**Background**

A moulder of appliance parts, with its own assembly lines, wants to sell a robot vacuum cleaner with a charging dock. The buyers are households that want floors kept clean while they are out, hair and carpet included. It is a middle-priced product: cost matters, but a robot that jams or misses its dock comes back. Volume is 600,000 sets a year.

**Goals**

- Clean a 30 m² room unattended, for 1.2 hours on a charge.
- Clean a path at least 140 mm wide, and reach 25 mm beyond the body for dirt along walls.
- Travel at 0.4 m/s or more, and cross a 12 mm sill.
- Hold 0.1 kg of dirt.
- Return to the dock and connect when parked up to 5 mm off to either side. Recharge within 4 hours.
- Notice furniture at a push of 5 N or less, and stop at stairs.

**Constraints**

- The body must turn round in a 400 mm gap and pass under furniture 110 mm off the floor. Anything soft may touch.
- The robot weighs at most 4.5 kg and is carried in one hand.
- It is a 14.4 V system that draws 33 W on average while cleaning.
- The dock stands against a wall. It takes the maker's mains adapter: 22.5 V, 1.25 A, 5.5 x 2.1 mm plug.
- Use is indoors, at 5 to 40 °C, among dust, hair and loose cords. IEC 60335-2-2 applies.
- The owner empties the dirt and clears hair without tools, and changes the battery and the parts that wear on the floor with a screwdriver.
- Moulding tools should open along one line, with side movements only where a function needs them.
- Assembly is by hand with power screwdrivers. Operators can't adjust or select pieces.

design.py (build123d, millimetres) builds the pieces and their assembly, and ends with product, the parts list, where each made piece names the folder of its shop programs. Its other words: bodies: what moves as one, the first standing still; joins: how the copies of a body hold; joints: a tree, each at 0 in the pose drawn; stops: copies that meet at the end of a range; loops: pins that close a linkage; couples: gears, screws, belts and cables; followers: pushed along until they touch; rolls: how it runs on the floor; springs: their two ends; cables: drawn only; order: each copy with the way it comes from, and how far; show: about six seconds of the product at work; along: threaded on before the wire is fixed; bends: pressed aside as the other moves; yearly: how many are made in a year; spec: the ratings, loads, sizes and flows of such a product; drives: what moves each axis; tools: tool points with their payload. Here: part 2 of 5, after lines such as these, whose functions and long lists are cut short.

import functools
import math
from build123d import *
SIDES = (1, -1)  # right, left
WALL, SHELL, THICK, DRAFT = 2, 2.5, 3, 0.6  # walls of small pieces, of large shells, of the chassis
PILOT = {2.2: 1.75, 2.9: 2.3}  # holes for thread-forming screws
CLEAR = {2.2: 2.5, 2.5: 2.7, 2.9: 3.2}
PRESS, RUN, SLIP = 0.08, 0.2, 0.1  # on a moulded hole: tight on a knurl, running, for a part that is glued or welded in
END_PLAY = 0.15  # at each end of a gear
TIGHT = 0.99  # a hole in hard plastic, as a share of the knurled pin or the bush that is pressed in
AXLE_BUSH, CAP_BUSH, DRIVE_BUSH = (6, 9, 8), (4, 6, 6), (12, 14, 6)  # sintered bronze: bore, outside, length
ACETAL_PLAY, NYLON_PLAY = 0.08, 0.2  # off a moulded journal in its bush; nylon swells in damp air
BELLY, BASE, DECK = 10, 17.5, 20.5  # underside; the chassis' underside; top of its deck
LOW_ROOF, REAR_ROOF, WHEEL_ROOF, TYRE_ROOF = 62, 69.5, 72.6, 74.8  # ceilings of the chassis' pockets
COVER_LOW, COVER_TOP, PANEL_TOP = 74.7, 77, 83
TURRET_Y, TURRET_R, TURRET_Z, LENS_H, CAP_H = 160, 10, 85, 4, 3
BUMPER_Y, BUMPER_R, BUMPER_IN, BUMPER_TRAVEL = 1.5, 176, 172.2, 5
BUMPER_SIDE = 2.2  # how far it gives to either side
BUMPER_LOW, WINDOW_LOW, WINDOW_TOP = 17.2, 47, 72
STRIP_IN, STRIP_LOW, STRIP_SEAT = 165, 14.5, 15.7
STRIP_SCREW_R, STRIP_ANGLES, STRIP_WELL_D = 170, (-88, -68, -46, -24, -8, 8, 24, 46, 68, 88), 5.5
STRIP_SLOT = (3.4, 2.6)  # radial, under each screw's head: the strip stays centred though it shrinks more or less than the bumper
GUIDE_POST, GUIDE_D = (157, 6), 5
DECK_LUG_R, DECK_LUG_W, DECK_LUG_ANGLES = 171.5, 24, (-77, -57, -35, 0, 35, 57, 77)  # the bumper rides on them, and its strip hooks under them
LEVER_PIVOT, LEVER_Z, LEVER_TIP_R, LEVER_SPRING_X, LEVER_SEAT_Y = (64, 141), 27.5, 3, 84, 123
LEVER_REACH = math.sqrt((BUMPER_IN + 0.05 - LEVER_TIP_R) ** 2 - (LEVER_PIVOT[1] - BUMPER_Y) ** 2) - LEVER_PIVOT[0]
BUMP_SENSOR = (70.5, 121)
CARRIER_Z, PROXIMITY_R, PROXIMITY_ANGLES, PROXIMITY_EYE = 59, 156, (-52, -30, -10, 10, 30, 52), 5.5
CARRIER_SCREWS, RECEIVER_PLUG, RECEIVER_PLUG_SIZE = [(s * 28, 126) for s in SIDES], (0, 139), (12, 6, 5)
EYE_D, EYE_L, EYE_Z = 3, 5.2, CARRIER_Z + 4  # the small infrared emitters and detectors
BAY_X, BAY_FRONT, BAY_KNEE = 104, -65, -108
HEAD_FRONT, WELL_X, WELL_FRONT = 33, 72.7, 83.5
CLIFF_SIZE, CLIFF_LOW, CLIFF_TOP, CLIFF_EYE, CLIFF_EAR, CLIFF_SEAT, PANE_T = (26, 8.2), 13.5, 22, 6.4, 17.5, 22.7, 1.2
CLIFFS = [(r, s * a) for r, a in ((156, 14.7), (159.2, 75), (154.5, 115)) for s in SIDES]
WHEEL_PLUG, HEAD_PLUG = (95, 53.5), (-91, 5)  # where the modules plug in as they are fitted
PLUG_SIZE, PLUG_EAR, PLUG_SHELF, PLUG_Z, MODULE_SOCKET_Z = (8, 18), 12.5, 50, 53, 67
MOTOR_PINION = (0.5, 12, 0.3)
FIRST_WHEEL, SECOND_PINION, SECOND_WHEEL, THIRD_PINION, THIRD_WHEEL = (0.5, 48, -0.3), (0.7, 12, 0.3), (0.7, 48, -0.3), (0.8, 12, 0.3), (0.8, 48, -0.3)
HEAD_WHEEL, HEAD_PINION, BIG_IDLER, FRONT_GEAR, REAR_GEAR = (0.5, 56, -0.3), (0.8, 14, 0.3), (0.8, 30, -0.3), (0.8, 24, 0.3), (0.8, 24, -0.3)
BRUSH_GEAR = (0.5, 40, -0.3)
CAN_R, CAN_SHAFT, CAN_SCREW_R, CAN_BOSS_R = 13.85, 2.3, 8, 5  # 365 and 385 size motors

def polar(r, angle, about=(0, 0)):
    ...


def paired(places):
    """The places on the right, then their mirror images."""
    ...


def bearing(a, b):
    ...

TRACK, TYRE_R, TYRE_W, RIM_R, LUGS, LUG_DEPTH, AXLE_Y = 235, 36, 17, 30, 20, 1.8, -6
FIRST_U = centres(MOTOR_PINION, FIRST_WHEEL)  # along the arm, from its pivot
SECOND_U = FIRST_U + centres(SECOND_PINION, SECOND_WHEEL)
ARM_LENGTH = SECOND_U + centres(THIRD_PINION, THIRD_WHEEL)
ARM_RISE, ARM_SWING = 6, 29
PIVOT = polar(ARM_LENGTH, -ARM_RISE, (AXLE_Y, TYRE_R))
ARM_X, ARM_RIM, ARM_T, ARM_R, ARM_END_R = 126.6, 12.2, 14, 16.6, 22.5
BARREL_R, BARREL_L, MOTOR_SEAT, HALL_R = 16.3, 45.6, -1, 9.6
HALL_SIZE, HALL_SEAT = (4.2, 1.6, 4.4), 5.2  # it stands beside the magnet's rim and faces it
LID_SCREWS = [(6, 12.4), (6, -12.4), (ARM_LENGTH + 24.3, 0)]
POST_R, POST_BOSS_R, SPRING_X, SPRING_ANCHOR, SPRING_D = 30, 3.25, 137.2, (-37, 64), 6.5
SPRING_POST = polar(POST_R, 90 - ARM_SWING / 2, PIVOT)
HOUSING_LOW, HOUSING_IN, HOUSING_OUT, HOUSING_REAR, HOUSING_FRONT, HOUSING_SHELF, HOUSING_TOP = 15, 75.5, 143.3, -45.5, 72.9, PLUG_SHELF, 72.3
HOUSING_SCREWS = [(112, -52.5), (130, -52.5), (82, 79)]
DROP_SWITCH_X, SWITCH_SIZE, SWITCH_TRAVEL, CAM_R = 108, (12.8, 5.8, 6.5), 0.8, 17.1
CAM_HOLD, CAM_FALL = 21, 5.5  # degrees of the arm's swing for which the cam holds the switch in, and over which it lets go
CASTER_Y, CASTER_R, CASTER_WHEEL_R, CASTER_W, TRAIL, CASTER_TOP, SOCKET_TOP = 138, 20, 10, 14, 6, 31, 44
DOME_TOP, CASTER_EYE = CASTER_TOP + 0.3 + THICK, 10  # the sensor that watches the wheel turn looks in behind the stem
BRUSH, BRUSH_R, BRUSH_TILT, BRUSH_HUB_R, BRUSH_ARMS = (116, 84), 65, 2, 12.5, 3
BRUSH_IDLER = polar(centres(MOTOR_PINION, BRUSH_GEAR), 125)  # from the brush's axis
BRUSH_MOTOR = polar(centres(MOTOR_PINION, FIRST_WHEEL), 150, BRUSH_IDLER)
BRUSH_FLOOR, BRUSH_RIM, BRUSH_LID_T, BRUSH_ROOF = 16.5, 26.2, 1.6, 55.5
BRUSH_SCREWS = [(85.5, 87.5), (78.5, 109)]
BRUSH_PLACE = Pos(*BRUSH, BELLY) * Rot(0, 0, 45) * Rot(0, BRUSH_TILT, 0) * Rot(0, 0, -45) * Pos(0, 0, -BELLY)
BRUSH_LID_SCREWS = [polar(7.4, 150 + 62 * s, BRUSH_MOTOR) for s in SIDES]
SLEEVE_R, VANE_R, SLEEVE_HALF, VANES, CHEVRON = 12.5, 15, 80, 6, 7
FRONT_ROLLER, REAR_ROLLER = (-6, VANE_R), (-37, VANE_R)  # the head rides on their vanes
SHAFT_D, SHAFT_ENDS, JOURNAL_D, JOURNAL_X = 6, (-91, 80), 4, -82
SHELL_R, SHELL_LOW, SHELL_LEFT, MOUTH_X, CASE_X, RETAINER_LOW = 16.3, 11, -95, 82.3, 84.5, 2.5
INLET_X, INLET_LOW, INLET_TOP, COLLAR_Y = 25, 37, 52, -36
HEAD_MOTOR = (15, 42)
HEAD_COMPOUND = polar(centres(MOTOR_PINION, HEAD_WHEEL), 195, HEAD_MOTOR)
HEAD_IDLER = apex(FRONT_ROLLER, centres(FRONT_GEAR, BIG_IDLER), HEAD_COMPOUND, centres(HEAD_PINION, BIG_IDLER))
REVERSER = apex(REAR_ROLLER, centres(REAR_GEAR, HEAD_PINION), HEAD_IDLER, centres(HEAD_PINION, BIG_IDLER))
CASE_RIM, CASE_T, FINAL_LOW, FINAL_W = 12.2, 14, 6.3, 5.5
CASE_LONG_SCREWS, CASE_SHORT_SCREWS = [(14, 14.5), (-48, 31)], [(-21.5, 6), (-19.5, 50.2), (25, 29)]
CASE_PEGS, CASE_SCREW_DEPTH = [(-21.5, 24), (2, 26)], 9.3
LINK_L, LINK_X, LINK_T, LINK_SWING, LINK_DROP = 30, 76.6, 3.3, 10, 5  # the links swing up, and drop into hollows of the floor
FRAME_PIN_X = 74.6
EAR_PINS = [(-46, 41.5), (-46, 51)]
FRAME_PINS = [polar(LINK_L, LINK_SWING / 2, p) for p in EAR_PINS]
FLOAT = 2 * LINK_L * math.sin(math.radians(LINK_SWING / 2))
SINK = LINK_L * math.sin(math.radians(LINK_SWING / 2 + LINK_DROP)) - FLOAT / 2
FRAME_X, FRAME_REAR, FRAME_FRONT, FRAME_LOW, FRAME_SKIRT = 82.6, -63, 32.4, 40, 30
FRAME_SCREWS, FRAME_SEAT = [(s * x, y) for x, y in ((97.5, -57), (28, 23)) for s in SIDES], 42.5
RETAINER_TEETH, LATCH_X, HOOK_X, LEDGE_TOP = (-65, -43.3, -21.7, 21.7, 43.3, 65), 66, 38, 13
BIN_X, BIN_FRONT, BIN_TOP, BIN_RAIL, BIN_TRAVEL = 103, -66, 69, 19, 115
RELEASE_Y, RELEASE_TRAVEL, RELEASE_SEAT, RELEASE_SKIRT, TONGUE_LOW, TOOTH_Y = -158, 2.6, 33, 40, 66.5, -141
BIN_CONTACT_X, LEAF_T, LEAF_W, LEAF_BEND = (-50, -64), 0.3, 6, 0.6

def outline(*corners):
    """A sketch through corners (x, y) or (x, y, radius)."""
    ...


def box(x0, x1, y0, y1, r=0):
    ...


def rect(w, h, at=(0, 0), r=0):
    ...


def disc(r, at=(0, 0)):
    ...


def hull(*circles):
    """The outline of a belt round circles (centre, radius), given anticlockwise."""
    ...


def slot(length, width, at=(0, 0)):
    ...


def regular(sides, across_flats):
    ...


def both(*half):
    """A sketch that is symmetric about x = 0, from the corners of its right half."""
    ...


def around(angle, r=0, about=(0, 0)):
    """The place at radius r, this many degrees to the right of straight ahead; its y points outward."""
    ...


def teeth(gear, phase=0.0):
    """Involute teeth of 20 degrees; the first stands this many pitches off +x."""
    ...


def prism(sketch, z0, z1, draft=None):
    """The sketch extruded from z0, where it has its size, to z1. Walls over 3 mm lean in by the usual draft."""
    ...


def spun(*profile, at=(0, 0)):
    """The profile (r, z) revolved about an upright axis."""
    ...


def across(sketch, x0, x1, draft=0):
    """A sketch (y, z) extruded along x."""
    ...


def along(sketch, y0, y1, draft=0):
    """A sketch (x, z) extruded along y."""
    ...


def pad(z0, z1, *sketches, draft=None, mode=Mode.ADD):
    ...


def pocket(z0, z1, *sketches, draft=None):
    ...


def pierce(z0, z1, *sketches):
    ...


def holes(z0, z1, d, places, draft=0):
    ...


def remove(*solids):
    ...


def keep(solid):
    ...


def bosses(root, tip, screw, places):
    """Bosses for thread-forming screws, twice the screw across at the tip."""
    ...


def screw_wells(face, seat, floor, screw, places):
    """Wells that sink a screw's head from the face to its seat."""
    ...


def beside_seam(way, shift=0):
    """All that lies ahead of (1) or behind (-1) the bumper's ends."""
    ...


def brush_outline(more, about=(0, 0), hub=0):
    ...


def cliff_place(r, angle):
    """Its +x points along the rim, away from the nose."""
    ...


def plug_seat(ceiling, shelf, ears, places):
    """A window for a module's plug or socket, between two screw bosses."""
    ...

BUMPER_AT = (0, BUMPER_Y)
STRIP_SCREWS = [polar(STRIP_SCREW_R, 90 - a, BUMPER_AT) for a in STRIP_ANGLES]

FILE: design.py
def make_bumper():
    ear_low, (post_x, post_y) = DECK + 0.3, GUIDE_POST
    with BuildPart() as bumper:
        add(spun((BUMPER_IN, BUMPER_LOW), (BUMPER_R, BUMPER_LOW), (BUMPER_R - 0.45, WINDOW_LOW - 1), (BUMPER_R - 1, WINDOW_LOW), (BUMPER_IN + 0.4, WINDOW_LOW), (BUMPER_IN, ear_low), at=BUMPER_AT))
        keep(prism(beside_seam(1), BUMPER_LOW, WINDOW_LOW))
        pad(BUMPER_LOW, 25, *(around(a, 0, BUMPER_AT) * hull(((0, STRIP_SCREW_R), 2.5), ((0, BUMPER_IN + 0.8), 2.6)) for a in STRIP_ANGLES))
        # the ears float round the chassis' posts: the springs push them into the points of their windows, which centres the bumper
        pad(ear_low, ear_low + 2.4, *(box(s * (post_x - 7.6), s * 190, post_y - 6, post_y + BUMPER_TRAVEL + 6, 4) & disc(BUMPER_IN + 1, BUMPER_AT) for s in SIDES))
        pierce(ear_low, ear_low + 2.4, *(hull(((x, y), GUIDE_D / 2 + 0.02), ((x, y + BUMPER_TRAVEL - BUMPER_SIDE), GUIDE_D / 2 + BUMPER_SIDE + 0.02)) for x, y in paired([GUIDE_POST])))
        # recesses for the deck's lugs
        pocket(BUMPER_LOW, ear_low - 0.1, *(around(a, 0, BUMPER_AT) * rect(DECK_LUG_W + 13, 8, (0, BUMPER_IN + 1)) & disc(DECK_LUG_R + BUMPER_SIDE + 0.3, BUMPER_AT) for a in DECK_LUG_ANGLES))
        holes(BUMPER_LOW, 25, PILOT[2.2] + 0.05, STRIP_SCREWS, DRAFT)
    return bumper.part


def make_bumper_window():
    with BuildPart() as window:
        add(spun((170.7, WINDOW_LOW - 2), (BUMPER_IN + 0.3, WINDOW_LOW - 2), (BUMPER_IN + 0.3, WINDOW_LOW), (174.7, WINDOW_LOW), (174.3, WINDOW_TOP), (171, WINDOW_TOP), at=BUMPER_AT))
        keep(prism(beside_seam(1, 0.3), WINDOW_LOW - 2, WINDOW_TOP))
    return window.part


def make_bumper_rim():
    nose = (0, TURRET_Y)
    with BuildPart() as rim:
        add(spun((157, COVER_TOP + 0.3), (157, 80.2), (158, 81), (172.3, 77.6), (175.2, 73.2), (175.2, WINDOW_TOP), (170.9, WINDOW_TOP), (170.9, WINDOW_TOP - 1.7), (169.6, WINDOW_TOP - 1.7), (169.4, 75.6), (159, 78.2), (158.8, COVER_TOP + 0.3), at=BUMPER_AT))
        keep(prism(beside_seam(1), WINDOW_TOP - 1.7, 85, 1))
        # the turret's foot
        add(spun((0, 79.6), (TURRET_R + 1.4, 79.6), (TURRET_R + 1.3, 80.6), (TURRET_R + 0.2, 82), (TURRET_R, TURRET_Z), (0, TURRET_Z), at=nose))
        pad(79.6, COVER_TOP + 0.5, disc(TURRET_R + 1.4, nose) - disc(157.5, BUMPER_AT))
        pocket(75, TURRET_Z - THICK, disc(TURRET_R - 1.7, nose))
        pierce(TURRET_Z, TURRET_Z - 0.8, disc(TURRET_R - 1.5, nose))
        holes(80, TURRET_Z, 5 + SLIP, [nose])
    return rim.part


def make_bumper_strip():
    with BuildPart() as strip:
        add(spun((STRIP_IN, STRIP_LOW), (BUMPER_R - 1.5, STRIP_LOW), (BUMPER_R, STRIP_LOW + 1.5), (BUMPER_R, BUMPER_LOW), (STRIP_IN, BUMPER_LOW), at=BUMPER_AT))
        keep(prism(beside_seam(1), STRIP_LOW, BUMPER_LOW))
        holes(STRIP_SEAT, STRIP_LOW, STRIP_WELL_D, STRIP_SCREWS, -1)
        pierce(STRIP_SEAT, BUMPER_LOW, *(around(a, STRIP_SCREW_R, BUMPER_AT) * Rot(0, 0, 90) * slot(*STRIP_SLOT) for a in STRIP_ANGLES))
        pierce(STRIP_LOW, BUMPER_LOW, *(cliff_place(*c) * rect(CLIFF_SIZE[0] + 6, 15, r=2) for c in CLIFFS[2:4]))
    return strip.part


def make_turret_lens():
    """A clear disc with a conical pit of 45 degrees, which reflects level light from all round straight down onto the diode."""
    top, apex = LENS_H - 0.8, (0.2, 0.8)
    with BuildPart() as lens:
        add(spun((0, 0), (TURRET_R - 3.05, 0), (TURRET_R - 3, -0.8), (TURRET_R - 1.55, -0.8), (TURRET_R - 1.55, 0), (TURRET_R - 0.2, 0), (TURRET_R - 0.4, LENS_H), (TURRET_R - 2, LENS_H), (TURRET_R - 2, top), (apex[0] + top - apex[1], top), apex, (0, apex[1])))
    return lens.part


def make_turret_cap():
    with BuildPart() as cap:
        add(spun((0, CAP_H), (TURRET_R - 0.05, CAP_H, 0.6), (TURRET_R, 0), (TURRET_R - 2.05, 0), (TURRET_R - 2.05, -0.7), (TURRET_R - 3.2, -0.7), (TURRET_R - 3.3, CAP_H - 1.8), (0, CAP_H - 1.8)))
    return cap.part


LEVER_TAIL = BUMP_SENSOR[1] - LEVER_PIVOT[1]


def make_bump_lever():
    """Its nose bears on the bumper and its flag stands in the light gate; turned over, it serves the left side"""
    pip = LEVER_SPRING_X - LEVER_PIVOT[0]
    shape = disc(4.3) + box(0, LEVER_REACH, -1.6, 1.6) + disc(LEVER_TIP_R, (LEVER_REACH, 0)) + box(-1.3, 1.3, LEVER_TAIL - 0.7, 0) + box(0, 7.5, LEVER_TAIL - 0.7, LEVER_TAIL + 0.7) + box(pip - 3, pip + 3, -2, 0)
    with BuildPart() as lever:
        pad(0, 3, shape, draft=DRAFT)
        pad(0, -3, shape, draft=DRAFT)
        holes(-3, 3, 4.8, [(0, 0)])
        holes(-3, 3, 2.4, [(LEVER_REACH, 0)])
        add(along(disc(1.8, (pip, 0)), -1, -5, 3))
    return lever.part


def make_proximity_carrier():
    """Holds six infrared pairs and, in the middle, the two homing receivers behind the bumper's window; each eye looks down a lane of its own"""
    span, floor, seats = max(PROXIMITY_ANGLES) + 4.5, CARRIER_Z + WALL, [around(a, PROXIMITY_R) for a in (*PROXIMITY_ANGLES, 0)]
    lanes = box(-10.3, 10.3, 0, 9.4).cut(*(box(s * 0.8, s * 8.7, 1.6, 10) for s in SIDES))
    with BuildPart() as carrier:
        pad(CARRIER_Z, floor, ((disc(166) - disc(149)) & outline((0, 0), polar(400, 90 - span), polar(400, 90 + span))) + [box(x - 5, x + 5, y - 5, 152, 3) for x, y in CARRIER_SCREWS] + box(-25, 25, RECEIVER_PLUG[1] - 6, 152))
        pad(floor, EYE_Z + 5, *(seat * lanes for seat in seats))
        notch = lambda x: along(hull(((x, EYE_Z), (EYE_D + SLIP) / 2), ((x, EYE_Z + 8), EYE_D / 2 + 0.15)), -0.5, 2)
        remove(*(seat * notch(s * PROXIMITY_EYE) for seat in seats for s in SIDES))
        pad(floor, floor + 2.5, *(rect(8, 1.4, (0, RECEIVER_PLUG[1] + s * (RECEIVER_PLUG_SIZE[1] / 2 + 0.75))) for s in SIDES))
        holes(CARRIER_Z, floor, CLEAR[2.9], CARRIER_SCREWS)
    return carrier.part


# ---------------------------------------------------------------- wheel modules
# The arm lies along its own +x from the pivot; its z runs outboard from its inner face.

LOW_LAYER, HIGH_LAYER, LAYER_TOP = 2.4, 8.3, 11.8
AXLE, BUSH_LOW = (ARM_LENGTH, 0), LOW_LAYER - END_PLAY - AXLE_BUSH[2]
POST = polar(POST_R, 90 + ARM_SWING / 2 - ARM_RISE)
POST_GROOVE = (POST[0] - 1.25, SPRING_X - ARM_X)  # its floor and its middle
LEAD_LEAN = ARM_SWING / 2 - ARM_RISE  # the leads leave the barrel upright at half swing
CAN_SCREWS = [(0, s * CAN_SCREW_R) for s in SIDES]
WHEEL_Z = TRACK / 2 - TYRE_W / 2 - ARM_X


def arm_outline(inset=0):
    return hull(((0, 0), ARM_R - inset), (AXLE, ARM_END_R - inset))


def lidded_outline():
    return arm_outline() + hull(((ARM_LENGTH + 18, 0), 5), (LID_SCREWS[2], 3.7))


@functools.cache
def make_left_arm():
    """The gear room is filled with plastic-safe grease."""
    up, cam_r = 90 - ARM_RISE, CAM_R + 0.2
    land, foot = up + CAM_HOLD, up + CAM_HOLD + CAM_FALL
    with BuildPart() as arm:
        pad(0, ARM_RIM, lidded_outline())
        remove(prism(arm_outline(1.9), WALL, ARM_RIM, -DRAFT).cut(*(prism(disc(2.9, (x, y)) + box(x - 2.9, x + 2.9, y, 2 * y), 0, ARM_RIM) for x, y in LID_SCREWS[:2])))
        pierce(ARM_RIM, ARM_RIM - 1.9, *(disc(3.8, p) for p in LID_SCREWS[:2]), rect(9, 8.8, LID_SCREWS[2]))
        # the motor's barrel, with the cam for the wheel-drop switch
        pad(0, -BARREL_L, disc(BARREL_R))
        pad(0, DROP_SWITCH_X - ARM_X - 6, disc(cam_r) & outline(polar(15, up - 10), polar(20, up - 10), polar(20, land - 6), polar(cam_r + 0.25, land - 1), polar(BARREL_R - 0.3, foot), polar(15, foot)))
        pocket(MOTOR_SEAT, -BARREL_L, disc(CAN_R + 0.1), draft=-DRAFT)
        pocket(-BARREL_L, -BARREL_L + 9, Rot(0, 0, LEAD_LEAN) * box(-4, 4, 12, 18))
        holes(MOTOR_SEAT, WALL, 2 * CAN_BOSS_R + 0.1, [(0, 0)])
        holes(MOTOR_SEAT, WALL, CLEAR[2.5], CAN_SCREWS)
        # the spring's post, grooved for the hook
        pad(0, 3, hull((polar(ARM_R + 1, bearing((0, 0), POST)), 5.5), (POST, POST_BOSS_R)) - arm_outline(1))
        pad(3, SPRING_X - ARM_X - 3.4, disc(POST_BOSS_R, POST))
        pad(SPRING_X - ARM_X - 3.4, ARM_T - 0.3, disc(1.8, POST))
        pocket(0, SPRING_X - ARM_X - 5.4, disc(1.6, POST))
        pierce(POST_GROOVE[1] - 0.75, POST_GROOVE[1] + 0.75, box(POST_GROOVE[0] - 2, POST_GROOVE[0], POST[1] - 2, POST[1] + 2))
        # the axle's bearing, the gears' pins, the lid's screws
        pad(0, BUSH_LOW, disc(6.6, AXLE))
        pad(WALL, LOW_LAYER - END_PLAY, disc(2.6, (FIRST_U, 0)), disc(3.2, (SECOND_U, 0)), disc(6.6, AXLE))
        holes(BUSH_LOW, LOW_LAYER, AXLE_BUSH[1] * TIGHT + 0.03, [AXLE])
        holes(0, LOW_LAYER, 2 * TIGHT, [(FIRST_U, 0)])
        holes(0, LOW_LAYER, 3 * TIGHT, [(SECOND_U, 0)])
        holes(ARM_RIM, 1.2, PILOT[2.2] + 0.1, LID_SCREWS, DRAFT)
    return arm.part


def make_right_arm():
    with BuildPart() as arm:
        add(make_left_arm())
        mirror(about=Plane.XZ, mode=Mode.REPLACE)
    return arm.part

def make_arm_lid():
    with BuildPart() as lid:
        pad(ARM_RIM, ARM_T, lidded_outline())
        pad(ARM_RIM, ARM_RIM - 1.2, (arm_outline(1.95) - arm_outline(3.1)) & box(-20, 2, -30, 30), (arm_outline(1.95) - arm_outline(3.1)) & box(ARM_LENGTH - 8, ARM_LENGTH + 16, -30, 30))
        pad(ARM_RIM, ARM_RIM - 1.9, *(disc(3.6, p) for p in LID_SCREWS[:2]), lidded_outline() & rect(7.6, 8.6, LID_SCREWS[2]))
        pad(ARM_RIM, HIGH_LAYER + 0.4, disc(4))
        pad(ARM_RIM, LAYER_TOP + END_PLAY, disc(2.6, (FIRST_U, 0)), disc(3.2, (SECOND_U, 0)), disc(4.4, AXLE))
        screw_wells(ARM_T, ARM_RIM - 0.3, 0, 2.2, LID_SCREWS)
        for place, d in (((0, 0), 4 * TIGHT), ((FIRST_U, 0), 2 + SLIP), ((SECOND_U, 0), 3 + SLIP), (AXLE, 5 + RUN)):
            holes(0, ARM_T, d, [place])
    return lid.part


def make_motor_cap():
    """Closes the barrel, and carries the inner pivot pin; the Hall sensor's post also keeps the leads off the magnet"""
    bore = CAN_R + 0.1 + (BARREL_L + MOTOR_SEAT - 3) * math.tan(math.radians(DRAFT))
    with BuildPart() as cap:
        pad(-2.4, 0, disc(BARREL_R - 0.6))
        pad(0, 3, (disc(bore + 0.04) - disc(bore - 1.5)) - rect(10, 40))
        pad(0, HALL_SEAT + 5.6, box(-3.6, 3.6, HALL_R - 0.9, HALL_R + 2.1))
        pocket(HALL_SEAT, HALL_SEAT + 6, rect(HALL_SIZE[0] + SLIP, HALL_SIZE[1] + SLIP + 1, (0, HALL_R - 0.5)), draft=-DRAFT)
        pocket(3, HALL_SEAT + 6, rect(1.6, 6, (0, HALL_R)), draft=-DRAFT)
        pad(0, 2.8, disc(4))
        holes(-2.4, 3, 4 * TIGHT, [(0, 0)])
    return cap.part


def pinion(bore):
    with BuildPart() as gear:
        pad(0, 5, teeth(MOTOR_PINION), draft=0)
        holes(0, 5, bore - PRESS / 2, [(0, 0)])
    return gear.part


def make_motor_pinion():
    return pinion(CAN_SHAFT)


def make_brush_pinion():
    return pinion(2)


def compound_gear(wheel, width, small, length, pin):
    """A wheel, cored to a web, with a pinion on it; it runs on a steel pin."""
    with BuildPart() as gear:
        pad(0, width, teeth(wheel, 0.5), draft=0)
        pad(width, length, teeth(small), draft=0)
        pierce(0, width - 1.8, disc(wheel[0] * wheel[1] / 2 - 2.6) - disc(pin / 2 + 1.5))
        holes(0, length, pin + RUN, [(0, 0)])
        holes(0, 1.6, pin + 0.8, [(0, 0)], 8)
    return gear.part


def make_first_gear():
    return compound_gear(FIRST_WHEEL, 3.5, SECOND_PINION, LAYER_TOP - LOW_LAYER, 2)


def make_second_gear():
    return compound_gear(SECOND_WHEEL, LAYER_TOP - HIGH_LAYER, THIRD_PINION, LAYER_TOP - LOW_LAYER, 3)


def make_output_gear():
    with BuildPart() as gear:
        pad(0, 5.5, teeth(THIRD_WHEEL, 0.5), draft=0)
        pocket(5.5, 2.2, disc(15.8))
        pad(2.2, LAYER_TOP - LOW_LAYER, disc(4.8))
        holes(0, 10, 5 - PRESS, [(0, 0)])
        holes(0, 2.4, 5.5, [(0, 0)], 5)
    return gear.part


AXLE_STEP, AXLE_END = LOW_LAYER - WHEEL_Z, ARM_T - 0.1 - WHEEL_Z
AXLE_PROFILE = [(0, 0), (4.2, 0), (4.5, 0.3), (4.5, 1.8), (3, 1.8), (3, AXLE_STEP - 1), (2.5, AXLE_STEP), (2.5, AXLE_END - 0.4), (2.1, AXLE_END), (0, AXLE_END)]


def make_wheel_axle():
    """Knurled where the wheel and the output gear sit"""
    with BuildPart() as axle:
        add(spun(*AXLE_PROFILE))
    return axle.part


TYRE_BORE = 0.978 * RIM_R  # it is stretched over the hub
TYRE_KEYS = [Rot(0, 0, 36 + 72 * k) * box(RIM_R - 1, RIM_R + 1, -1.5, 1.5) for k in range(5)]


def make_wheel_hub():
    boss_top = BUSH_LOW - 0.2 - WHEEL_Z
    with BuildPart() as hub:
        pad(0, TYRE_W, disc(RIM_R + 0.1), *TYRE_KEYS)
        pocket(WALL, TYRE_W, disc(RIM_R - SHELL), draft=-DRAFT)
        pad(WALL, boss_top, disc(5.6))
        pad(WALL, boss_top - 2, *(Rot(0, 0, 72 * k) * box(5, RIM_R - 1, -0.75, 0.75) for k in range(5)))
        pad(WALL, 3.8, disc(6.8), draft=10)
        holes(0, 1.8, 9.4, [(0, 0)])
        holes(0, boss_top, 6 - PRESS, [(0, 0)])
        holes(0, 4.4, 6.7, [(0, 0)], 4)
    return hub.part


def make_tyre():
    groove = lambda turn: [Rot(0, 0, (k + turn) * 360 / LUGS) * outline((TYRE_R - LUG_DEPTH, -1.8), (TYRE_R + 1, -2.6), (TYRE_R + 1, 2.6), (TYRE_R - LUG_DEPTH, 1.8)) for k in range(LUGS)]
    with BuildPart() as tyre:
        add(spun((TYRE_BORE + 0.1, 0), (TYRE_R - 1, 0), (TYRE_R, 1), (TYRE_R, TYRE_W - 1), (TYRE_R - 1, TYRE_W), (TYRE_BORE - 0.1, TYRE_W)))
        pierce(0, TYRE_W / 2, *groove(0))
        pierce(TYRE_W / 2, TYRE_W, *groove(0.5))
        pocket(0, TYRE_W, *TYRE_KEYS)
    return tyre.part


def spring_window(side=1, out=150):
    """Through it the spring's hook is drawn onto the arm's post."""
    return across(box(18, SPRING_POST[0] + 5, SPRING_POST[1] - 5, SPRING_POST[1] + 6, 3), side * (HOUSING_OUT - 3), side * out)


@functools.cache
def make_right_wheel_housing():
    step_x, shelf_rear, ceiling = ARM_X - 3.1, HEAD_FRONT + 3, HOUSING_TOP - WALL
    inner_x, inner_front = HOUSING_OUT - WALL, HOUSING_FRONT - WALL
    switch, switch_top = (DROP_SWITCH_X, PIVOT[0]), HOUSING_SHELF - WALL + SWITCH_SIZE[2]
    post_stop = 2 * PIVOT[0] - SPRING_POST[0] - POST_BOSS_R
    with BuildPart() as housing:
        pad(HOUSING_LOW, HOUSING_SHELF, box(HOUSING_IN, ARM_X, shelf_rear, HOUSING_FRONT))
        pad(HOUSING_LOW, HOUSING_TOP, outline((ARM_X + 0.2, HOUSING_REAR), (HOUSING_OUT, HOUSING_REAR), (HOUSING_OUT, HOUSING_FRONT, 4), (step_x, HOUSING_FRONT), (step_x, shelf_rear), (ARM_X + 0.2, shelf_rear)))
        pad(HOUSING_LOW, BASE, box(107.5, 134.5, HOUSING_SCREWS[0][1] - 4, HOUSING_REAR + 1, 2), hull(((HOUSING_SCREWS[2][0], HOUSING_FRONT), 4.5), (HOUSING_SCREWS[2], 4)))
        pocket(HOUSING_LOW, HOUSING_SHELF - WALL, box(HOUSING_IN + 2.6, ARM_X + 4, 30, inner_front))
        pocket(HOUSING_LOW, ceiling, outline((120, HOUSING_REAR + WALL), (inner_x, HOUSING_REAR + WALL), (inner_x, inner_front, 2), (step_x + WALL, inner_front), (step_x + WALL, 30), (120, 30)))
        pocket(HOUSING_LOW, BRUSH_RIM + 3.5, box(98, 134, inner_front - 2, HOUSING_FRONT + 2))
        pierce(HOUSING_LOW, BASE, box(130, 150, PIVOT[0] - 2, 80))
        # the arm's two stops, the web and the thicker roof between them, and the rib that holds the spring's pin
        pad(TYRE_R + ARM_END_R, ceiling, box(ARM_X + 1.2, ARM_X + 6, AXLE_Y - 1.1, AXLE_Y + 1.1), draft=-DRAFT)
        pad(SPRING_POST[1] - 2, ceiling, box(step_x + 1, ARM_X + 6, post_stop - 3, post_stop - 0.02), draft=-DRAFT)
        pad(TYRE_R + ARM_END_R + 1, ceiling, box(ARM_X + 3, ARM_X + 5, AXLE_Y, post_stop - 1), draft=-DRAFT)
        pad(ceiling - 1.4, ceiling, box(ARM_X + 1.2, inner_x + 0.4, post_stop - 24, post_stop + 6))
        pad(SPRING_ANCHOR[1] - 3.5, ceiling, box(130.7, 132.9, HOUSING_REAR + 1.5, SPRING_ANCHOR[0] + 4), draft=-DRAFT)
        # the bridge against which the cam presses the switch, the plug's seat, the slot in which the motor's leads swing, pins and screws
        pad(HOUSING_SHELF, switch_top + 1.6, rect(8, SWITCH_SIZE[1] + 3.8, switch))
        pocket(switch_top, HOUSING_SHELF - WALL, rect(SWITCH_SIZE[0] + SLIP, SWITCH_SIZE[1] + SLIP, switch), draft=-DRAFT)
        plug_seat(HOUSING_SHELF - WALL, HOUSING_SHELF, PLUG_Z, [WHEEL_PLUG])
        pierce(HOUSING_SHELF - WALL, HOUSING_SHELF, box(81, 88, PIVOT[0] - 8, PIVOT[0] + 9, 2))
        remove(across(disc(2 + RUN / 2, PIVOT), 70, 150), across(disc(1.5 * TIGHT, SPRING_ANCHOR), 129, 150), spring_window())
        holes(HOUSING_LOW, BASE, CLEAR[2.9], HOUSING_SCREWS)
    return housing.part


def make_left_wheel_housing():
    with BuildPart() as housing:
        add(make_right_wheel_housing())
        mirror(about=Plane.YZ, mode=Mode.REPLACE)
    return housing.part


def coil(outer, wire, length):
    with BuildPart() as spring:
        pad(0, length, disc(outer / 2) - disc(outer / 2 - wire), draft=0)
    return spring.part


WHEEL_SPRING = dict(wire=0.9, outer=SPRING_D, active_coils=71, free_length=72, fitted_length=round(math.dist(SPRING_POST, SPRING_ANCHOR) - 3.3, 2), ends="hooks")  # weaker than the robot's weight, so that the arms rest on their stops
BUMP_SPRING = dict(wire=0.45, outer=5, active_coils=11, free_length=21, fitted_length=LEVER_PIVOT[1] - 2 - LEVER_SEAT_Y, ends="closed")
RELEASE_SPRING = dict(wire=0.7, outer=12, active_coils=2.5, free_length=11.5, fitted_length=RELEASE_SKIRT - RELEASE_SEAT, ends="closed")


def make_wheel_spring():
    return coil(*(WHEEL_SPRING[k] for k in ("outer", "wire", "fitted_length")))


def make_bump_spring():
    return coil(*(BUMP_SPRING[k] for k in ("outer", "wire", "fitted_length")))


def make_release_spring():
    return coil(*(RELEASE_SPRING[k] for k in ("outer", "wire", "fitted_length")))


# ---------------------------------------------------------------- caster

CASTER_AXLE, CHEEK_X = (-TRAIL, CASTER_WHEEL_R), CASTER_W / 2 + 0.5
STEM_LOW = CASTER_TOP - 8
STEM_PROFILE = [(0, STEM_LOW), (1.6, STEM_LOW), (2, STEM_LOW + 0.4), (2, SOCKET_TOP + 3.2), (1.5, SOCKET_TOP + 4), (0, SOCKET_TOP + 4)]
STEM_GROOVE = (3.2, SOCKET_TOP + 0.1, SOCKET_TOP + 1.1)  # diameter, from, to


def make_caster_fork():
    low, roof = 13.5, 2 * CASTER_WHEEL_R + 1
    well = lambda more: box(-CHEEK_X - more, CHEEK_X + more, -TRAIL - CASTER_WHEEL_R - 0.8 - more, CASTER_WHEEL_R - TRAIL + 0.8 + more, 3 + more)
    # the cheeks run forward as skids, which lift the wheel onto a sill
    skid = hull((CASTER_AXLE, CASTER_WHEEL_R - 3.5), ((13.5, low + 2), 2.5), ((-TRAIL + 1, low + 6), 10))
    cheeks = [prism(box(s * (CHEEK_X + 0.02), s * (CHEEK_X + 2.6), -15, 16), low + 1.7, 3) & across(skid, -12, 12) for s in SIDES]
    with BuildPart() as fork:
        add(spun((0, low), (CASTER_R - 5, low), (CASTER_R, low + 1.5), (CASTER_R, low + 3.4), (CASTER_R - 5.3, low + WALL), (0, low + WALL)))
        pad(low + 1.6, roof + WALL, well(1.8))
        add(cheeks)
        pad(CASTER_TOP, roof + 1, disc(4), draft=-2)
        pocket(low - 0.01, roof, well(0))
        pierce(roof, roof + WALL, rect(9, 5, (0, -CASTER_EYE), 1))
        holes(STEM_LOW - 0.5, CASTER_TOP, 4 - PRESS, [(0, 0)])
        remove(across(disc(1.5 - PRESS / 2, CASTER_AXLE), -12, 12))
    return fork.part


def make_caster_wheel():
    """Half of it. A black and a white half are welded together: the sensor sees them pass in turn, and so knows that the robot moves."""
    half = CASTER_W / 2
    with BuildPart() as wheel:
        add(spun((1.5 + RUN, -half), (3.3, -half), (3.5, -1), (CASTER_WHEEL_R - 2.6, -1), (CASTER_WHEEL_R - 2.5, 0.5 - half), (CASTER_WHEEL_R - 1, 0.5 - half), (CASTER_WHEEL_R - 0.25, -half / 2), (CASTER_WHEEL_R, 0), (1.5 + RUN / 4, 0)))
        mirror(about=Plane.XY)
        remove(*(prism(box(-12, 12, -12, 0), 0, s * (half + 1), -DRAFT) for s in SIDES))
        pad(-1, 1, rect(1.9, 3.6, (5.5, 0)))
        pierce(-1, 1, rect(2, 3.8, (-5.5, 0)))
    return wheel.part


def make_caster_stem():
    """Knurled in the fork. The O-ring in its groove clicks out above the socket, and lets go at a pull"""
    root, low, top = STEM_GROOVE
    with BuildPart() as stem:
        add(spun(*STEM_PROFILE))
        pierce(low, top, disc(3) - disc(root / 2))
    return stem.part


# ---------------------------------------------------------------- side brush
# Its pieces stand on the brush's axis, which leans so that the tips sweep the floor ahead and to the right.

BRUSH_LOW_LAYER, BRUSH_HUB_LOW, BRUSH_HUB_TOP, BRUSH_SQUARE, BRUSH_SEAT = BRUSH_FLOOR + 1.9, 2.4, 10, 4.6, 4.7
BRUSH_GROOVE = (3.3, BRUSH_SEAT - 0.82, BRUSH_SEAT + 0.18)  # diameter, from, to; its O-ring bears on the edge of the hub's hole
ARM_PHASE, ARM_ROOT, ARM_BOW, ARM_ARC, BRUSH_ARM_D, TUFT_D = 90, 7.2, 70, 21, 4, 2.4
ARM_Z, ROOT_R, TUFT_SLOPE, TUFT_L, TUFT_DROOP = 5.9, 2.5, 15, BRUSH_R - 37.5, 2
BRUSH_ARM_PLACES = [Rot(0, 0, ARM_PHASE + k * 360 / BRUSH_ARMS) * Pos(ARM_ROOT, 0, ARM_Z) for k in range(BRUSH_ARMS)]
HUB_PLACE = BRUSH_PLACE * Rot(0, 0, -90)
ARM_STRAIGHT = BRUSH_HUB_R - ARM_ROOT + 1
ARM_TIP = Pos(*polar(ARM_BOW, 90 - ARM_ARC, (ARM_STRAIGHT, -ARM_BOW))) * Rot(0, 0, -ARM_ARC)  # the arms trail as it turns
SOCKET_L = 6


def tuft_socket(r, start):
    """It slopes down at the floor."""
    return (Rot(0, TUFT_SLOPE, 0) * across(disc(r), start - 2, SOCKET_L + 2)) & across(disc(9), start, SOCKET_L)


def make_brush_case():
    inside, upright = BRUSH_FLOOR + 1.5, BRUSH_PLACE.inverse()
    motor = (BRUSH[0] + BRUSH_MOTOR[0], BRUSH[1] + BRUSH_MOTOR[1])
    with BuildPart() as case:
        pad(BRUSH_FLOOR, BRUSH_RIM, brush_outline(0))
        pad(BRUSH_FLOOR, inside, disc(15.5), draft=2)
        add([upright * prism(hull((p, 4), (polar(5, bearing(p, motor), p), 4)), BASE, BASE - 2.5, 5) for p in BRUSH_SCREWS])
        pocket(inside, BRUSH_RIM, brush_outline(-1.6), draft=-DRAFT)
        # the hair guard, the shaft's bearing, the gear's pin
        pad(BRUSH_FLOOR, BELLY + 0.9, disc(15.5) - disc(13.6), draft=1)
        pad(BRUSH_FLOOR, BRUSH_HUB_TOP + 0.3, disc(5.3), draft=1)
        pad(inside, BRUSH_LOW_LAYER - 0.1, disc(5), disc(2.2, BRUSH_IDLER))
        pad(BRUSH_FLOOR, BRUSH_FLOOR - 0.8, disc(2.4, BRUSH_IDLER))
        holes(BRUSH_LOW_LAYER, BELLY, 7.3, [(0, 0)], DRAFT)
        holes(BELLY, BRUSH_LOW_LAYER, 2 * TIGHT, [BRUSH_IDLER])
        holes(BELLY, inside, CLEAR[2.2], BRUSH_LID_SCREWS)
        holes(BELLY, DECK, CLEAR[2.9] + 0.2, [tuple((upright * Pos(*p, BASE - 1.2)).position)[:2] for p in BRUSH_SCREWS])
    return case.part


def can_130(more=0):
    return disc(10 + more) & rect(30, 15 + 2 * more)


BRUSH_MOTOR_PLACE = Pos(*BRUSH_MOTOR, BRUSH_RIM + BRUSH_LID_T) * Rot(0, 0, 60)


def make_brush_lid():
    top = BRUSH_RIM + BRUSH_LID_T
    cup = lambda more: Pos(*BRUSH_MOTOR) * Rot(0, 0, 60) * can_130(more)
    with BuildPart() as lid:
        pad(BRUSH_RIM, top, brush_outline(0), draft=2)
        pad(BRUSH_RIM, BRUSH_RIM - 1.2, (brush_outline(-1.6) - brush_outline(-2.8)) & disc(13, (4, -5)))
        pad(top, top + 12, cup(1.7))
        pocket(top, top + 12, cup(-0.04), draft=-DRAFT)
        bosses(BRUSH_RIM + 0.5, BRUSH_FLOOR + 1.5, 2.2, BRUSH_LID_SCREWS)
        holes(BRUSH_FLOOR, BRUSH_RIM, PILOT[2.2] + 0.08, BRUSH_LID_SCREWS, DRAFT)
        holes(BRUSH_RIM, top, 6.1, [BRUSH_MOTOR])
        holes(BRUSH_RIM, top, 2 + SLIP, [BRUSH_IDLER])
    return lid.part


def make_brush_idler():
    return compound_gear(FIRST_WHEEL, 3, MOTOR_PINION, BRUSH_RIM - 0.3 - BRUSH_LOW_LAYER, 2)


def make_brush_gear():
    with BuildPart() as gear:
        pad(BRUSH_LOW_LAYER, BRUSH_LOW_LAYER + 3.8, teeth(BRUSH_GEAR), draft=0)
        pierce(BRUSH_LOW_LAYER + 2, BRUSH_LOW_LAYER + 3.8, disc(7.4))
        pad(BRUSH_LOW_LAYER, BELLY + 0.5, disc(3.54))
        pad(BELLY + 0.5, BRUSH_HUB_TOP - 3.5, regular(4, BRUSH_SQUARE))
        pocket(BRUSH_LOW_LAYER + 2, BRUSH_FLOOR - 1, disc(1.8))
        holes(BRUSH_FLOOR, BRUSH_HUB_TOP - 2.5, 2, [(0, 0)], DRAFT)
        # the stud with the groove for the O-ring, over which the hub clicks
        (root, low, top), tip = BRUSH_GROOVE, BRUSH_HUB_LOW + 0.6
        add(spun((0, BRUSH_HUB_TOP - 3), (2, BRUSH_HUB_TOP - 3), (2, top), (root / 2, top), (root / 2, low), (2, low), (2, tip + 0.5), (1.5, tip), (0, tip)))
    return gear.part


def make_brush_hub():
    with BuildPart() as hub:
        add(spun((0, BRUSH_HUB_LOW), (BRUSH_HUB_R - 2.6, BRUSH_HUB_LOW, 5), (BRUSH_HUB_R, BRUSH_HUB_TOP), (0, BRUSH_HUB_TOP)))
        sockets = [prism(Rot(0, 0, ARM_PHASE + k * 360 / BRUSH_ARMS) * box(0, 14, -3.8, 3.8), BRUSH_HUB_LOW, BRUSH_HUB_TOP + 1) for k in range(BRUSH_ARMS)]
        remove(spun((4.8, BRUSH_HUB_LOW + 1.8), (BRUSH_HUB_R - 3.8, BRUSH_HUB_LOW + 1.8, 1.5), (BRUSH_HUB_R - 1.7, BRUSH_HUB_TOP), (4.6, BRUSH_HUB_TOP)).cut(*sockets))
        pocket(BRUSH_HUB_TOP - 3.5, BRUSH_HUB_TOP, regular(4, BRUSH_SQUARE + 0.05), draft=-DRAFT)
        holes(BRUSH_SEAT, BRUSH_HUB_LOW, 6.4, [(0, 0)], -1)
        holes(BRUSH_SEAT, BRUSH_HUB_TOP, 4 + RUN, [(0, 0)])
        socket = prism(disc(ROOT_R - PRESS / 2), -BRUSH_ARM_D / 2 - 0.1, 5, 0) + across(hull(((0, 0), BRUSH_ARM_D / 2 - 0.03), ((0, 5), BRUSH_ARM_D / 2 + 0.03)), 0, 10)
        remove(*(p * socket for p in BRUSH_ARM_PLACES))
    return hub.part


def make_brush_arm():
    with BuildPart() as arm:
        pad(-BRUSH_ARM_D / 2 - 0.1, 2.8, disc(ROOT_R), draft=0)
        add(across(disc(BRUSH_ARM_D / 2), 0, ARM_STRAIGHT))
        revolve(disc(BRUSH_ARM_D / 2).moved(Plane.YZ.offset(ARM_STRAIGHT).location), Axis((ARM_STRAIGHT, -ARM_BOW, 0), (0, 0, -1)), ARM_ARC)
        add(ARM_TIP * tuft_socket(BRUSH_ARM_D / 2 + 0.3, -0.5))
        remove(ARM_TIP * tuft_socket(TUFT_D / 2, 1))
    return arm.part


def make_bristle_tuft(free=False):
    fall = math.tan(math.radians(TUFT_SLOPE))
    with BuildPart() as tuft:
        add(tuft_socket(TUFT_D / 2, 1))
        with BuildSketch(Plane.YZ.offset(SOCKET_L)), Locations((0, -SOCKET_L * fall)):
            Ellipse(TUFT_D / 2 + 0.3, TUFT_D / 2 + 0.2)
        with BuildSketch(Plane.YZ.offset(TUFT_L)), Locations((0, -TUFT_L * fall if free else -TUFT_DROOP)):
            Ellipse(4, 1.6)
        loft()
    return tuft.part


# ---------------------------------------------------------------- cleaning head

ROLLERS = (FRONT_ROLLER, REAR_ROLLER)
SHELL_FRONT, SHELL_REAR = FRONT_ROLLER[0] + SHELL_R + SHELL + 0.3, REAR_ROLLER[0] - SHELL_R - SHELL - 0.3
CAP_R, CAP_X, CAP_L, PEG_NOTCH_R = 6.5, -84.8, 7.8, 5.2
EAR_X, LATCH_W, LATCH_FOOT = LINK_X - 0.3, 8, RETAINER_LOW + 2.2


def shell_section(r):
    (front, front_z), (rear, rear_z) = ROLLERS
    return outline((front + r + 0.3, SHELL_LOW), (front + r - 0.1, front_z + r, r), (rear - r + 0.1, rear_z + r, r), (rear - r - 0.3, SHELL_LOW))


def inlet(more, r=2):
    return box(-INLET_X - more, INLET_X + more, INLET_LOW - more, INLET_TOP + more, r + more)


def make_roller_housing():
    span = lambda x0, x1, z0=SHELL_LOW: prism(box(x0, x1, -70, 30), z0, 60)
    notch = lambda p, r: hull((p, r), ((p[0], p[1] - 20), r + 0.35))
    (front_y, _), (rear_y, rear_z) = CASE_LONG_SCREWS
    with BuildPart() as housing:
        add(across(shell_section(SHELL_R + SHELL), SHELL_LEFT - 1, CASE_X) & span(SHELL_LEFT, 100))
        # the sloped inlet and its collar
        add(across(outline((-7, 32), (-28, INLET_TOP + WALL), (COLLAR_Y, INLET_TOP + WALL), (COLLAR_Y, 32)), -30, 30) & span(-INLET_X - 2.4, INLET_X + 2.4, 32))
        add(along(inlet(1.5), COLLAR_Y, COLLAR_Y - 5, 1))
        # ears for the links, bosses for the gear case, ledges for the retainer
        pad(26, EAR_PINS[1][1] + 3.3, *(box(s * (EAR_X - 3.6), s * (EAR_X + 0.2), EAR_PINS[0][0] - 3.6, EAR_PINS[0][0] + 3.6) for s in SIDES))
        pad(SHELL_LOW, CASE_LONG_SCREWS[0][1] + 2.4, box(CASE_X - CASE_SCREW_DEPTH - 1.5, CASE_X + 2, SHELL_FRONT - 1, front_y + 2.4))
        pad(24, rear_z + 2.4, box(CASE_X - CASE_SCREW_DEPTH - 1.5, CASE_X + 2, rear_y - 2.4, rear_y + 2.4))
        pad(SHELL_LOW, LEDGE_TOP, *(rect(14, 3.6, (s * HOOK_X, SHELL_FRONT + 0.4)) for s in SIDES), *(rect(14, 4.4, (s * LATCH_X, SHELL_REAR - 1)) for s in SIDES))
        remove(across(box(-70, 30, 0, 60), CASE_X, CASE_X + 5))
        # the rooms of the extractors and of their bearing caps
        room = across(shell_section(SHELL_R), SHELL_LEFT, CASE_X)
        remove(*(room & span(x0, x1) for x0, x1 in ((-MOUTH_X, MOUTH_X), (CAP_X - 2.4, CAP_X + 0.4), (CAP_X - CAP_L - 0.2, CAP_X - 4.6))))
        remove(across(outline((-10.6, 25), (-10.8, 33), (-28.8, INLET_TOP), (COLLAR_Y + 2.3, INLET_TOP), (COLLAR_Y + 2, 25)), -30, 30) & span(-INLET_X - 0.4, INLET_X + 0.4, 25))
        remove(along(inlet(0), COLLAR_Y - 5, COLLAR_Y + 3, 1))
        remove(*(across(notch(p, r), x0, x1) for p in ROLLERS for r, x0, x1 in ((PEG_NOTCH_R, MOUTH_X - 1, CASE_X), (JOURNAL_D / 2 + 0.6, CAP_X - 0.5, -MOUTH_X + 1), (CAP_R + 0.05, CAP_X - 6, CAP_X - 1))))
        remove(*(across(disc(1.5 * TIGHT, p), s * (EAR_X - 5), s * (EAR_X + 1)) for p in EAR_PINS for s in SIDES))
        remove(*(across(disc(PILOT[2.2] / 2, p), CASE_X - CASE_SCREW_DEPTH, CASE_X) for p in CASE_LONG_SCREWS), *(across(disc(1.5 + SLIP / 2, p), MOUTH_X - 1, CASE_X) for p in CASE_PEGS))
    return housing.part


def make_retainer():
    front, floor = SHELL_FRONT + 3.7, RETAINER_LOW + 1.8
    nose = lambda more: across(outline((-70, RETAINER_LOW + more), (front - 3.5 - more / 2, RETAINER_LOW + more), (front + 1 - more / 2, RETAINER_LOW + more + 3.5), (front + 1, 20), (-70, 20)), -100, 100)
    under_hook = across(outline((front - 4, 0), (front, 0), (front, LEDGE_TOP + 0.6), (front - 2.2, LEDGE_TOP), (front - 4, LEDGE_TOP)), -100, 100)  # only a hook's tip bears on its ledge
    with BuildPart() as retainer:
        pad(SHELL_LOW, RETAINER_LOW, box(SHELL_LEFT, CASE_X - 0.3, SHELL_REAR - 1, front, 2))
        keep(nose(0))
        pocket(SHELL_LOW, floor, box(-MOUTH_X, MOUTH_X, SHELL_REAR + SHELL, SHELL_FRONT - SHELL), box(SHELL_LEFT + 1.8, CAP_X - 4.6, SHELL_REAR + SHELL, SHELL_FRONT - SHELL), box(CAP_X - 2.4, CAP_X + 0.4, SHELL_REAR + SHELL, SHELL_FRONT - SHELL))
        remove(prism(box(SHELL_LEFT + 1.8, MOUTH_X, SHELL_FRONT, front - 1.7), SHELL_LOW, floor) & nose(2))
        # the mouth, with the teeth that keep cords and fringes out
        pierce(RETAINER_LOW, floor, box(-MOUTH_X + 0.1, MOUTH_X - 0.1, REAR_ROLLER[0] - 12.5, SHELL_FRONT - 3.1).cut(*(rect(7, 10, (x, SHELL_FRONT - 3.1), 1.5) for x in RETAINER_TEETH)))
        # cradles for the bearing caps, notches for the drive ends, and a low front edge that lets it swing open
        remove(*(across(disc(r, p), x0, x1) for p in ROLLERS for r, x0, x1 in ((CAP_R + 0.05, CAP_X - 6, CAP_X - 1), (PEG_NOTCH_R, MOUTH_X - 1, CASE_X))))
        pierce(SHELL_LOW, SHELL_LOW - 1.2, box(-100, 100, SHELL_FRONT + 0.3, front + 1))
        # lugs behind the housing's wall and beside its ledges, so that it can't slide off its hooks
        lugs = [box(s * (LATCH_X + 7.1), s * (LATCH_X + 12), SHELL_REAR - 2.3, SHELL_REAR - 0.1) for s in SIDES]
        pad(SHELL_LOW, RETAINER_LOW, *lugs)
        pad(SHELL_LOW, LEDGE_TOP, *lugs)
        # hinge hooks in front, each over its window; seats for the latches behind
        add([prism(rect(10, 2.3, (s * HOOK_X, front - 1.15)), SHELL_LOW - 1.2, LEDGE_TOP + 2.4) - across(outline((front - 3, LEDGE_TOP + 0.4), (front - 3, 17), (front - 0.4, 17)), -100, 100) for s in SIDES])
        remove(*(prism(box(s * HOOK_X - 5.5, s * HOOK_X + 5.5, front - 3, front - 1.3), RETAINER_LOW, LEDGE_TOP + 1) & under_hook for s in SIDES))
        pad(floor, LATCH_FOOT + 4.5, *(rect(LATCH_W + 3, 1.6, (s * LATCH_X, SHELL_REAR + SHELL)) for s in SIDES))
        pierce(RETAINER_LOW, LATCH_FOOT, *(rect(LATCH_W + 0.5, 5.7, (s * LATCH_X, SHELL_REAR - 1)) for s in SIDES))
        pierce(LATCH_FOOT, LATCH_FOOT + 3, *(rect(LATCH_W + SLIP, 1.6 + SLIP, (s * LATCH_X, SHELL_REAR + 0.75)) for s in SIDES))
    return retainer.part


def make_latch():
    """A springy clip, welded into the retainer by its foot. Its barb holds the housing's ledge by a ramp, so a pull at its lip opens it."""
    back, foot, (peg_rear, peg_front) = SHELL_REAR - 3.3, LATCH_FOOT, (SHELL_REAR - 0.05, SHELL_REAR + 1.55)
    section = outline((peg_front, RETAINER_LOW), (peg_front, foot + 2.8, 0.4), (peg_rear, foot + 2.8, 0.4), (peg_rear, foot), (back, foot, 0.5), (back, LEDGE_TOP - 0.1), (back + 0.9, LEDGE_TOP + 0.7), (back + 0.9, LEDGE_TOP + 1), (back - 0.2, LEDGE_TOP + 3.4), (back - 1, LEDGE_TOP + 3.4), (back - 1, foot), (back - 3.6, foot - 0.6), (back - 3.6, RETAINER_LOW))
    with BuildPart() as latch:
        pad(0, LATCH_W / 2, section)
        pad(0, -LATCH_W / 2, section)
    return latch.part


def stop_slot():
    return rect(4, 3 + FLOAT + SINK, (EAR_PINS[1][0], EAR_PINS[1][1] + (FLOAT - SINK) / 2), 1)

def make_head_frame():
    ceiling = LOW_ROOF - WALL
    with BuildPart() as frame:
        pad(FRAME_SKIRT, LOW_ROOF, box(-FRAME_X - 0.1, FRAME_X + 0.1, FRAME_REAR - 0.1, FRAME_FRONT, 3))
        pocket(FRAME_SKIRT, ceiling, box(-FRAME_X + 2.3, FRAME_X - 2.3, FRAME_REAR + 1.9, FRAME_FRONT - SHELL, 1))
        pad(ceiling + 1, ceiling - 4, *(box(x - 0.7, x + 0.7, FRAME_REAR + 1, FRAME_FRONT - 1) for x in (-66, -44, 44)), rect(2 * FRAME_X - 2, 1.4, (0, -10)))
        pocket(FRAME_SKIRT, FRAME_LOW, both((100, 40), (100, -70), (72, -70), (72, FRAME_REAR + 4)))
        # two ears and two wells for its screws
        pad(FRAME_LOW, FRAME_SEAT, *(box(s * (FRAME_X - 1), s * (BAY_X - 1.2), FRAME_SCREWS[0][1] - 4, FRAME_SCREWS[0][1] + 4, 1) for s in SIDES))
        pad(ceiling, FRAME_LOW, *(disc(6.2, (x, y)) + box(x - 6.2, x + 6.2, y, FRAME_FRONT - 1) for x, y in FRAME_SCREWS[2:]))
        pocket(LOW_ROOF, FRAME_SEAT, *(disc(4.4, p) for p in FRAME_SCREWS[2:]))
        holes(FRAME_LOW, FRAME_SEAT, CLEAR[2.9], FRAME_SCREWS)
        # room for the motor, the duct and the bin's contacts
        pocket(FRAME_LOW, LOW_ROOF, box(40, 90, HEAD_MOTOR[0] - CAN_R - 1.4, FRAME_FRONT - 2.8))
        remove(along(inlet(2.57), FRAME_REAR - 1, FRAME_REAR + 3))
        pierce(FRAME_SKIRT, FRAME_SKIRT + 0.7, *(rect(LEAF_W + 0.1, 6, (x, FRAME_REAR)) for x in BIN_CONTACT_X))
        # the box that carries its plug, open to the inside
        pad(FRAME_LOW, PLUG_SHELF, box(HEAD_PLUG[0] - 7.5, 1.2 - FRAME_X, HEAD_PLUG[1] - 16.5, HEAD_PLUG[1] + 16.5))
        pocket(FRAME_LOW, PLUG_SHELF - WALL, box(HEAD_PLUG[0] - 5.5, 4 - FRAME_X, HEAD_PLUG[1] - 14.5, HEAD_PLUG[1] + 14.5))
        plug_seat(PLUG_SHELF - WALL, PLUG_SHELF, PLUG_Z, [HEAD_PLUG])
        # the links turn in forks, on pins that stop in blind holes; the housing's upper pins travel in slots, which stop it, and its lower ones go in through notches
        pad(FRAME_LOW + 0.5, ceiling, *(box(s * (FRAME_PIN_X - 1.4), s * (LINK_X - 0.4), FRAME_PINS[0][0] - 3.8, -10) for s in SIDES), draft=-DRAFT)
        pocket(FRAME_LOW, EAR_PINS[0][1] + 2.1, *(rect(6, 4.4, (s * FRAME_X, EAR_PINS[0][0])) for s in SIDES))
        remove(*(across(disc(1.5 * TIGHT, p), s * FRAME_PIN_X, s * 90) for p in FRAME_PINS for s in SIDES))
        remove(*(across(stop_slot(), s * 78, s * 90) for s in SIDES))
    return frame.part


def make_link():
    with BuildPart() as link:
        pad(0, LINK_T, hull(((0, 0), 3.2), ((-LINK_L, 0), 3.2)))
        holes(0, LINK_T, 3 + RUN, [(0, 0), (-LINK_L, 0)])
        holes(LINK_T, LINK_T - 0.25, 3.7, [(0, 0), (-LINK_L, 0)], 45)
        holes(0, 0.25, 3.7, [(0, 0), (-LINK_L, 0)], 45)
    return link.part


def make_duct():
    """A thin rubber sleeve, stretched over the inlet's collar. Its flange lies on the frame, and the bin presses its lip back"""
    length, wall, heel = COLLAR_Y - 0.5 - BIN_FRONT, FRAME_REAR - BIN_FRONT, 1.4
    with BuildPart() as duct:
        pad(heel, length - 5, inlet(1.2), draft=0)
        pad(length - 9, length - 5, inlet(1.2), draft=-19)
        pad(length - 5, length, inlet(2.55), draft=0)
        pad(heel, wall, inlet(3.6))
        pad(wall, wall + 2.4, inlet(2.85))
        pad(heel, -0.7, inlet(3.6), draft=-20)
        pocket(heel, -0.7, inlet(2.7), draft=-20)
        pierce(heel, length - 8.6, inlet(0))
        pocket(length - 8.6, length - 4.6, inlet(0), draft=-19)
        pierce(length - 4.6, length, inlet(1.4))
    return duct.part


# The gear case stands on its own z, which runs outboard; its x and y are the head's y and z.
CASE_SCREWS = CASE_LONG_SCREWS + CASE_SHORT_SCREWS
CASE_PINS = [HEAD_COMPOUND, HEAD_IDLER, REVERSER]
HEAD_CAN_SCREWS = [polar(CAN_SCREW_R, 195 + 90 * s, HEAD_MOTOR) for s in SIDES]


def case_outline(inset=0):
    return hull(*((p, r - inset) for p, r in ((REAR_ROLLER, 12.6), (FRONT_ROLLER, 13.1), (CASE_LONG_SCREWS[0], 3.4), (CASE_SHORT_SCREWS[2], 3.4), (HEAD_MOTOR, 13.4), (CASE_SHORT_SCREWS[1], 3.4), (CASE_LONG_SCREWS[1], 3.4))))


def make_head_gear_case():
    """Filled with plastic-safe grease. Two pegs locate it, and the drive gears turn in bronze bushes, which also shut the dirt out."""
    floor = 1.8
    with BuildPart() as case:
        pad(0, CASE_RIM, case_outline())
        remove(prism(case_outline(1.8), floor, CASE_RIM, -DRAFT).cut(*(prism(disc(2.7, p), 0, CASE_RIM) for p in CASE_SCREWS)))
        pad(floor, FINAL_LOW - END_PLAY, *(disc(DRIVE_BUSH[1] / 2 + 1.4, p) for p in ROLLERS), disc(2.7, HEAD_IDLER), disc(3.2, REVERSER))
        pad(floor, LOW_LAYER - END_PLAY, disc(3.2, HEAD_COMPOUND))
        pad(0, -2, *(disc(1.5, p) for p in CASE_PEGS), draft=3)
        holes(0, FINAL_LOW, DRIVE_BUSH[1] - PRESS, ROLLERS)
        holes(0, FINAL_LOW, 3 * TIGHT, CASE_PINS)
        holes(0, floor, 3.7, [HEAD_IDLER, REVERSER], 8)
        holes(0, floor, 2 * CAN_BOSS_R + 0.1, [HEAD_MOTOR])
        holes(0, floor, CLEAR[2.5], HEAD_CAN_SCREWS)
        holes(CASE_RIM, 0, CLEAR[2.2] + 0.2, CASE_LONG_SCREWS, DRAFT)
        holes(CASE_RIM, 0, PILOT[2.2] + 0.08, CASE_SHORT_SCREWS, DRAFT)
    return case.part


def make_head_gear_cover():
    with BuildPart() as cover:
        pad(CASE_RIM, CASE_T, case_outline())
        pad(CASE_RIM, CASE_RIM - 1.2, *((case_outline(1.85) - case_outline(3)) & disc(9, p) for p in ((22, 51), (-35, 42))))
        pad(CASE_RIM, FINAL_LOW + FINAL_W + END_PLAY, *(disc(3.4, p) for p in (*ROLLERS, *CASE_PINS)))
        holes(0, CASE_T, 3 + SLIP, CASE_PINS)
        holes(0, CASE_T, 4 + RUN, ROLLERS)
        holes(0, CASE_T, CLEAR[2.2], CASE_SCREWS)
    return cover.part


def make_head_compound_gear():
    return compound_gear(HEAD_WHEEL, 3.5, HEAD_PINION, FINAL_LOW + FINAL_W - LOW_LAYER, 3)


def make_head_idler():
    with BuildPart() as gear:
        pad(0, FINAL_W, teeth(BIG_IDLER), draft=0)
        pierce(FINAL_W, FINAL_W - 3, disc(9) - disc(3.3))
        holes(0, FINAL_W, 3 + RUN, [(0, 0)])
    return gear.part


def make_reversing_gear():
    with BuildPart() as gear:
        pad(0, FINAL_W, teeth(HEAD_PINION), draft=0)
        holes(0, FINAL_W, 3 + RUN, [(0, 0)])
    return gear.part


SQUARE, HEXAGON = (4, 6.6), (6, 8)  # the extractors' drive ends: sides, across flats


def roller_gear(gear, socket, play):
    top = FINAL_LOW + FINAL_W
    with BuildPart() as wheel:
        pad(FINAL_LOW, top, teeth(gear), draft=0)
        pad(FINAL_LOW, 0.2, disc((DRIVE_BUSH[0] - play) / 2))
        pierce(top, top - 3, disc(6.8) - disc(3))
        pad(top, CASE_T, disc(2))
        pocket(0.2, FINAL_LOW + 0.3, regular(socket[0], socket[1] + 0.3))
        pocket(CASE_T, top - 3, disc(0.9))
    return wheel.part


def make_front_drive_gear():
    return roller_gear(FRONT_GEAR, SQUARE, NYLON_PLAY)


def make_rear_drive_gear():
    return roller_gear(REAR_GEAR, HEXAGON, ACETAL_PLAY)


# An extractor's pieces stand on its axis, z from its middle toward the gear case.
CORE_R, CORE_L, PLUG_L, GUARD_T, SHAFT_CHAMFER = SLEEVE_R - 1.2, 62, 8, 1.6, 0.4
LUG_W, LUG_L, PEG_L, PEG_GRIP = 4, 2.6, 5.8, 3.7  # lugs that drive the sleeve; how far a drive end reaches into the gear case, and how far at full size
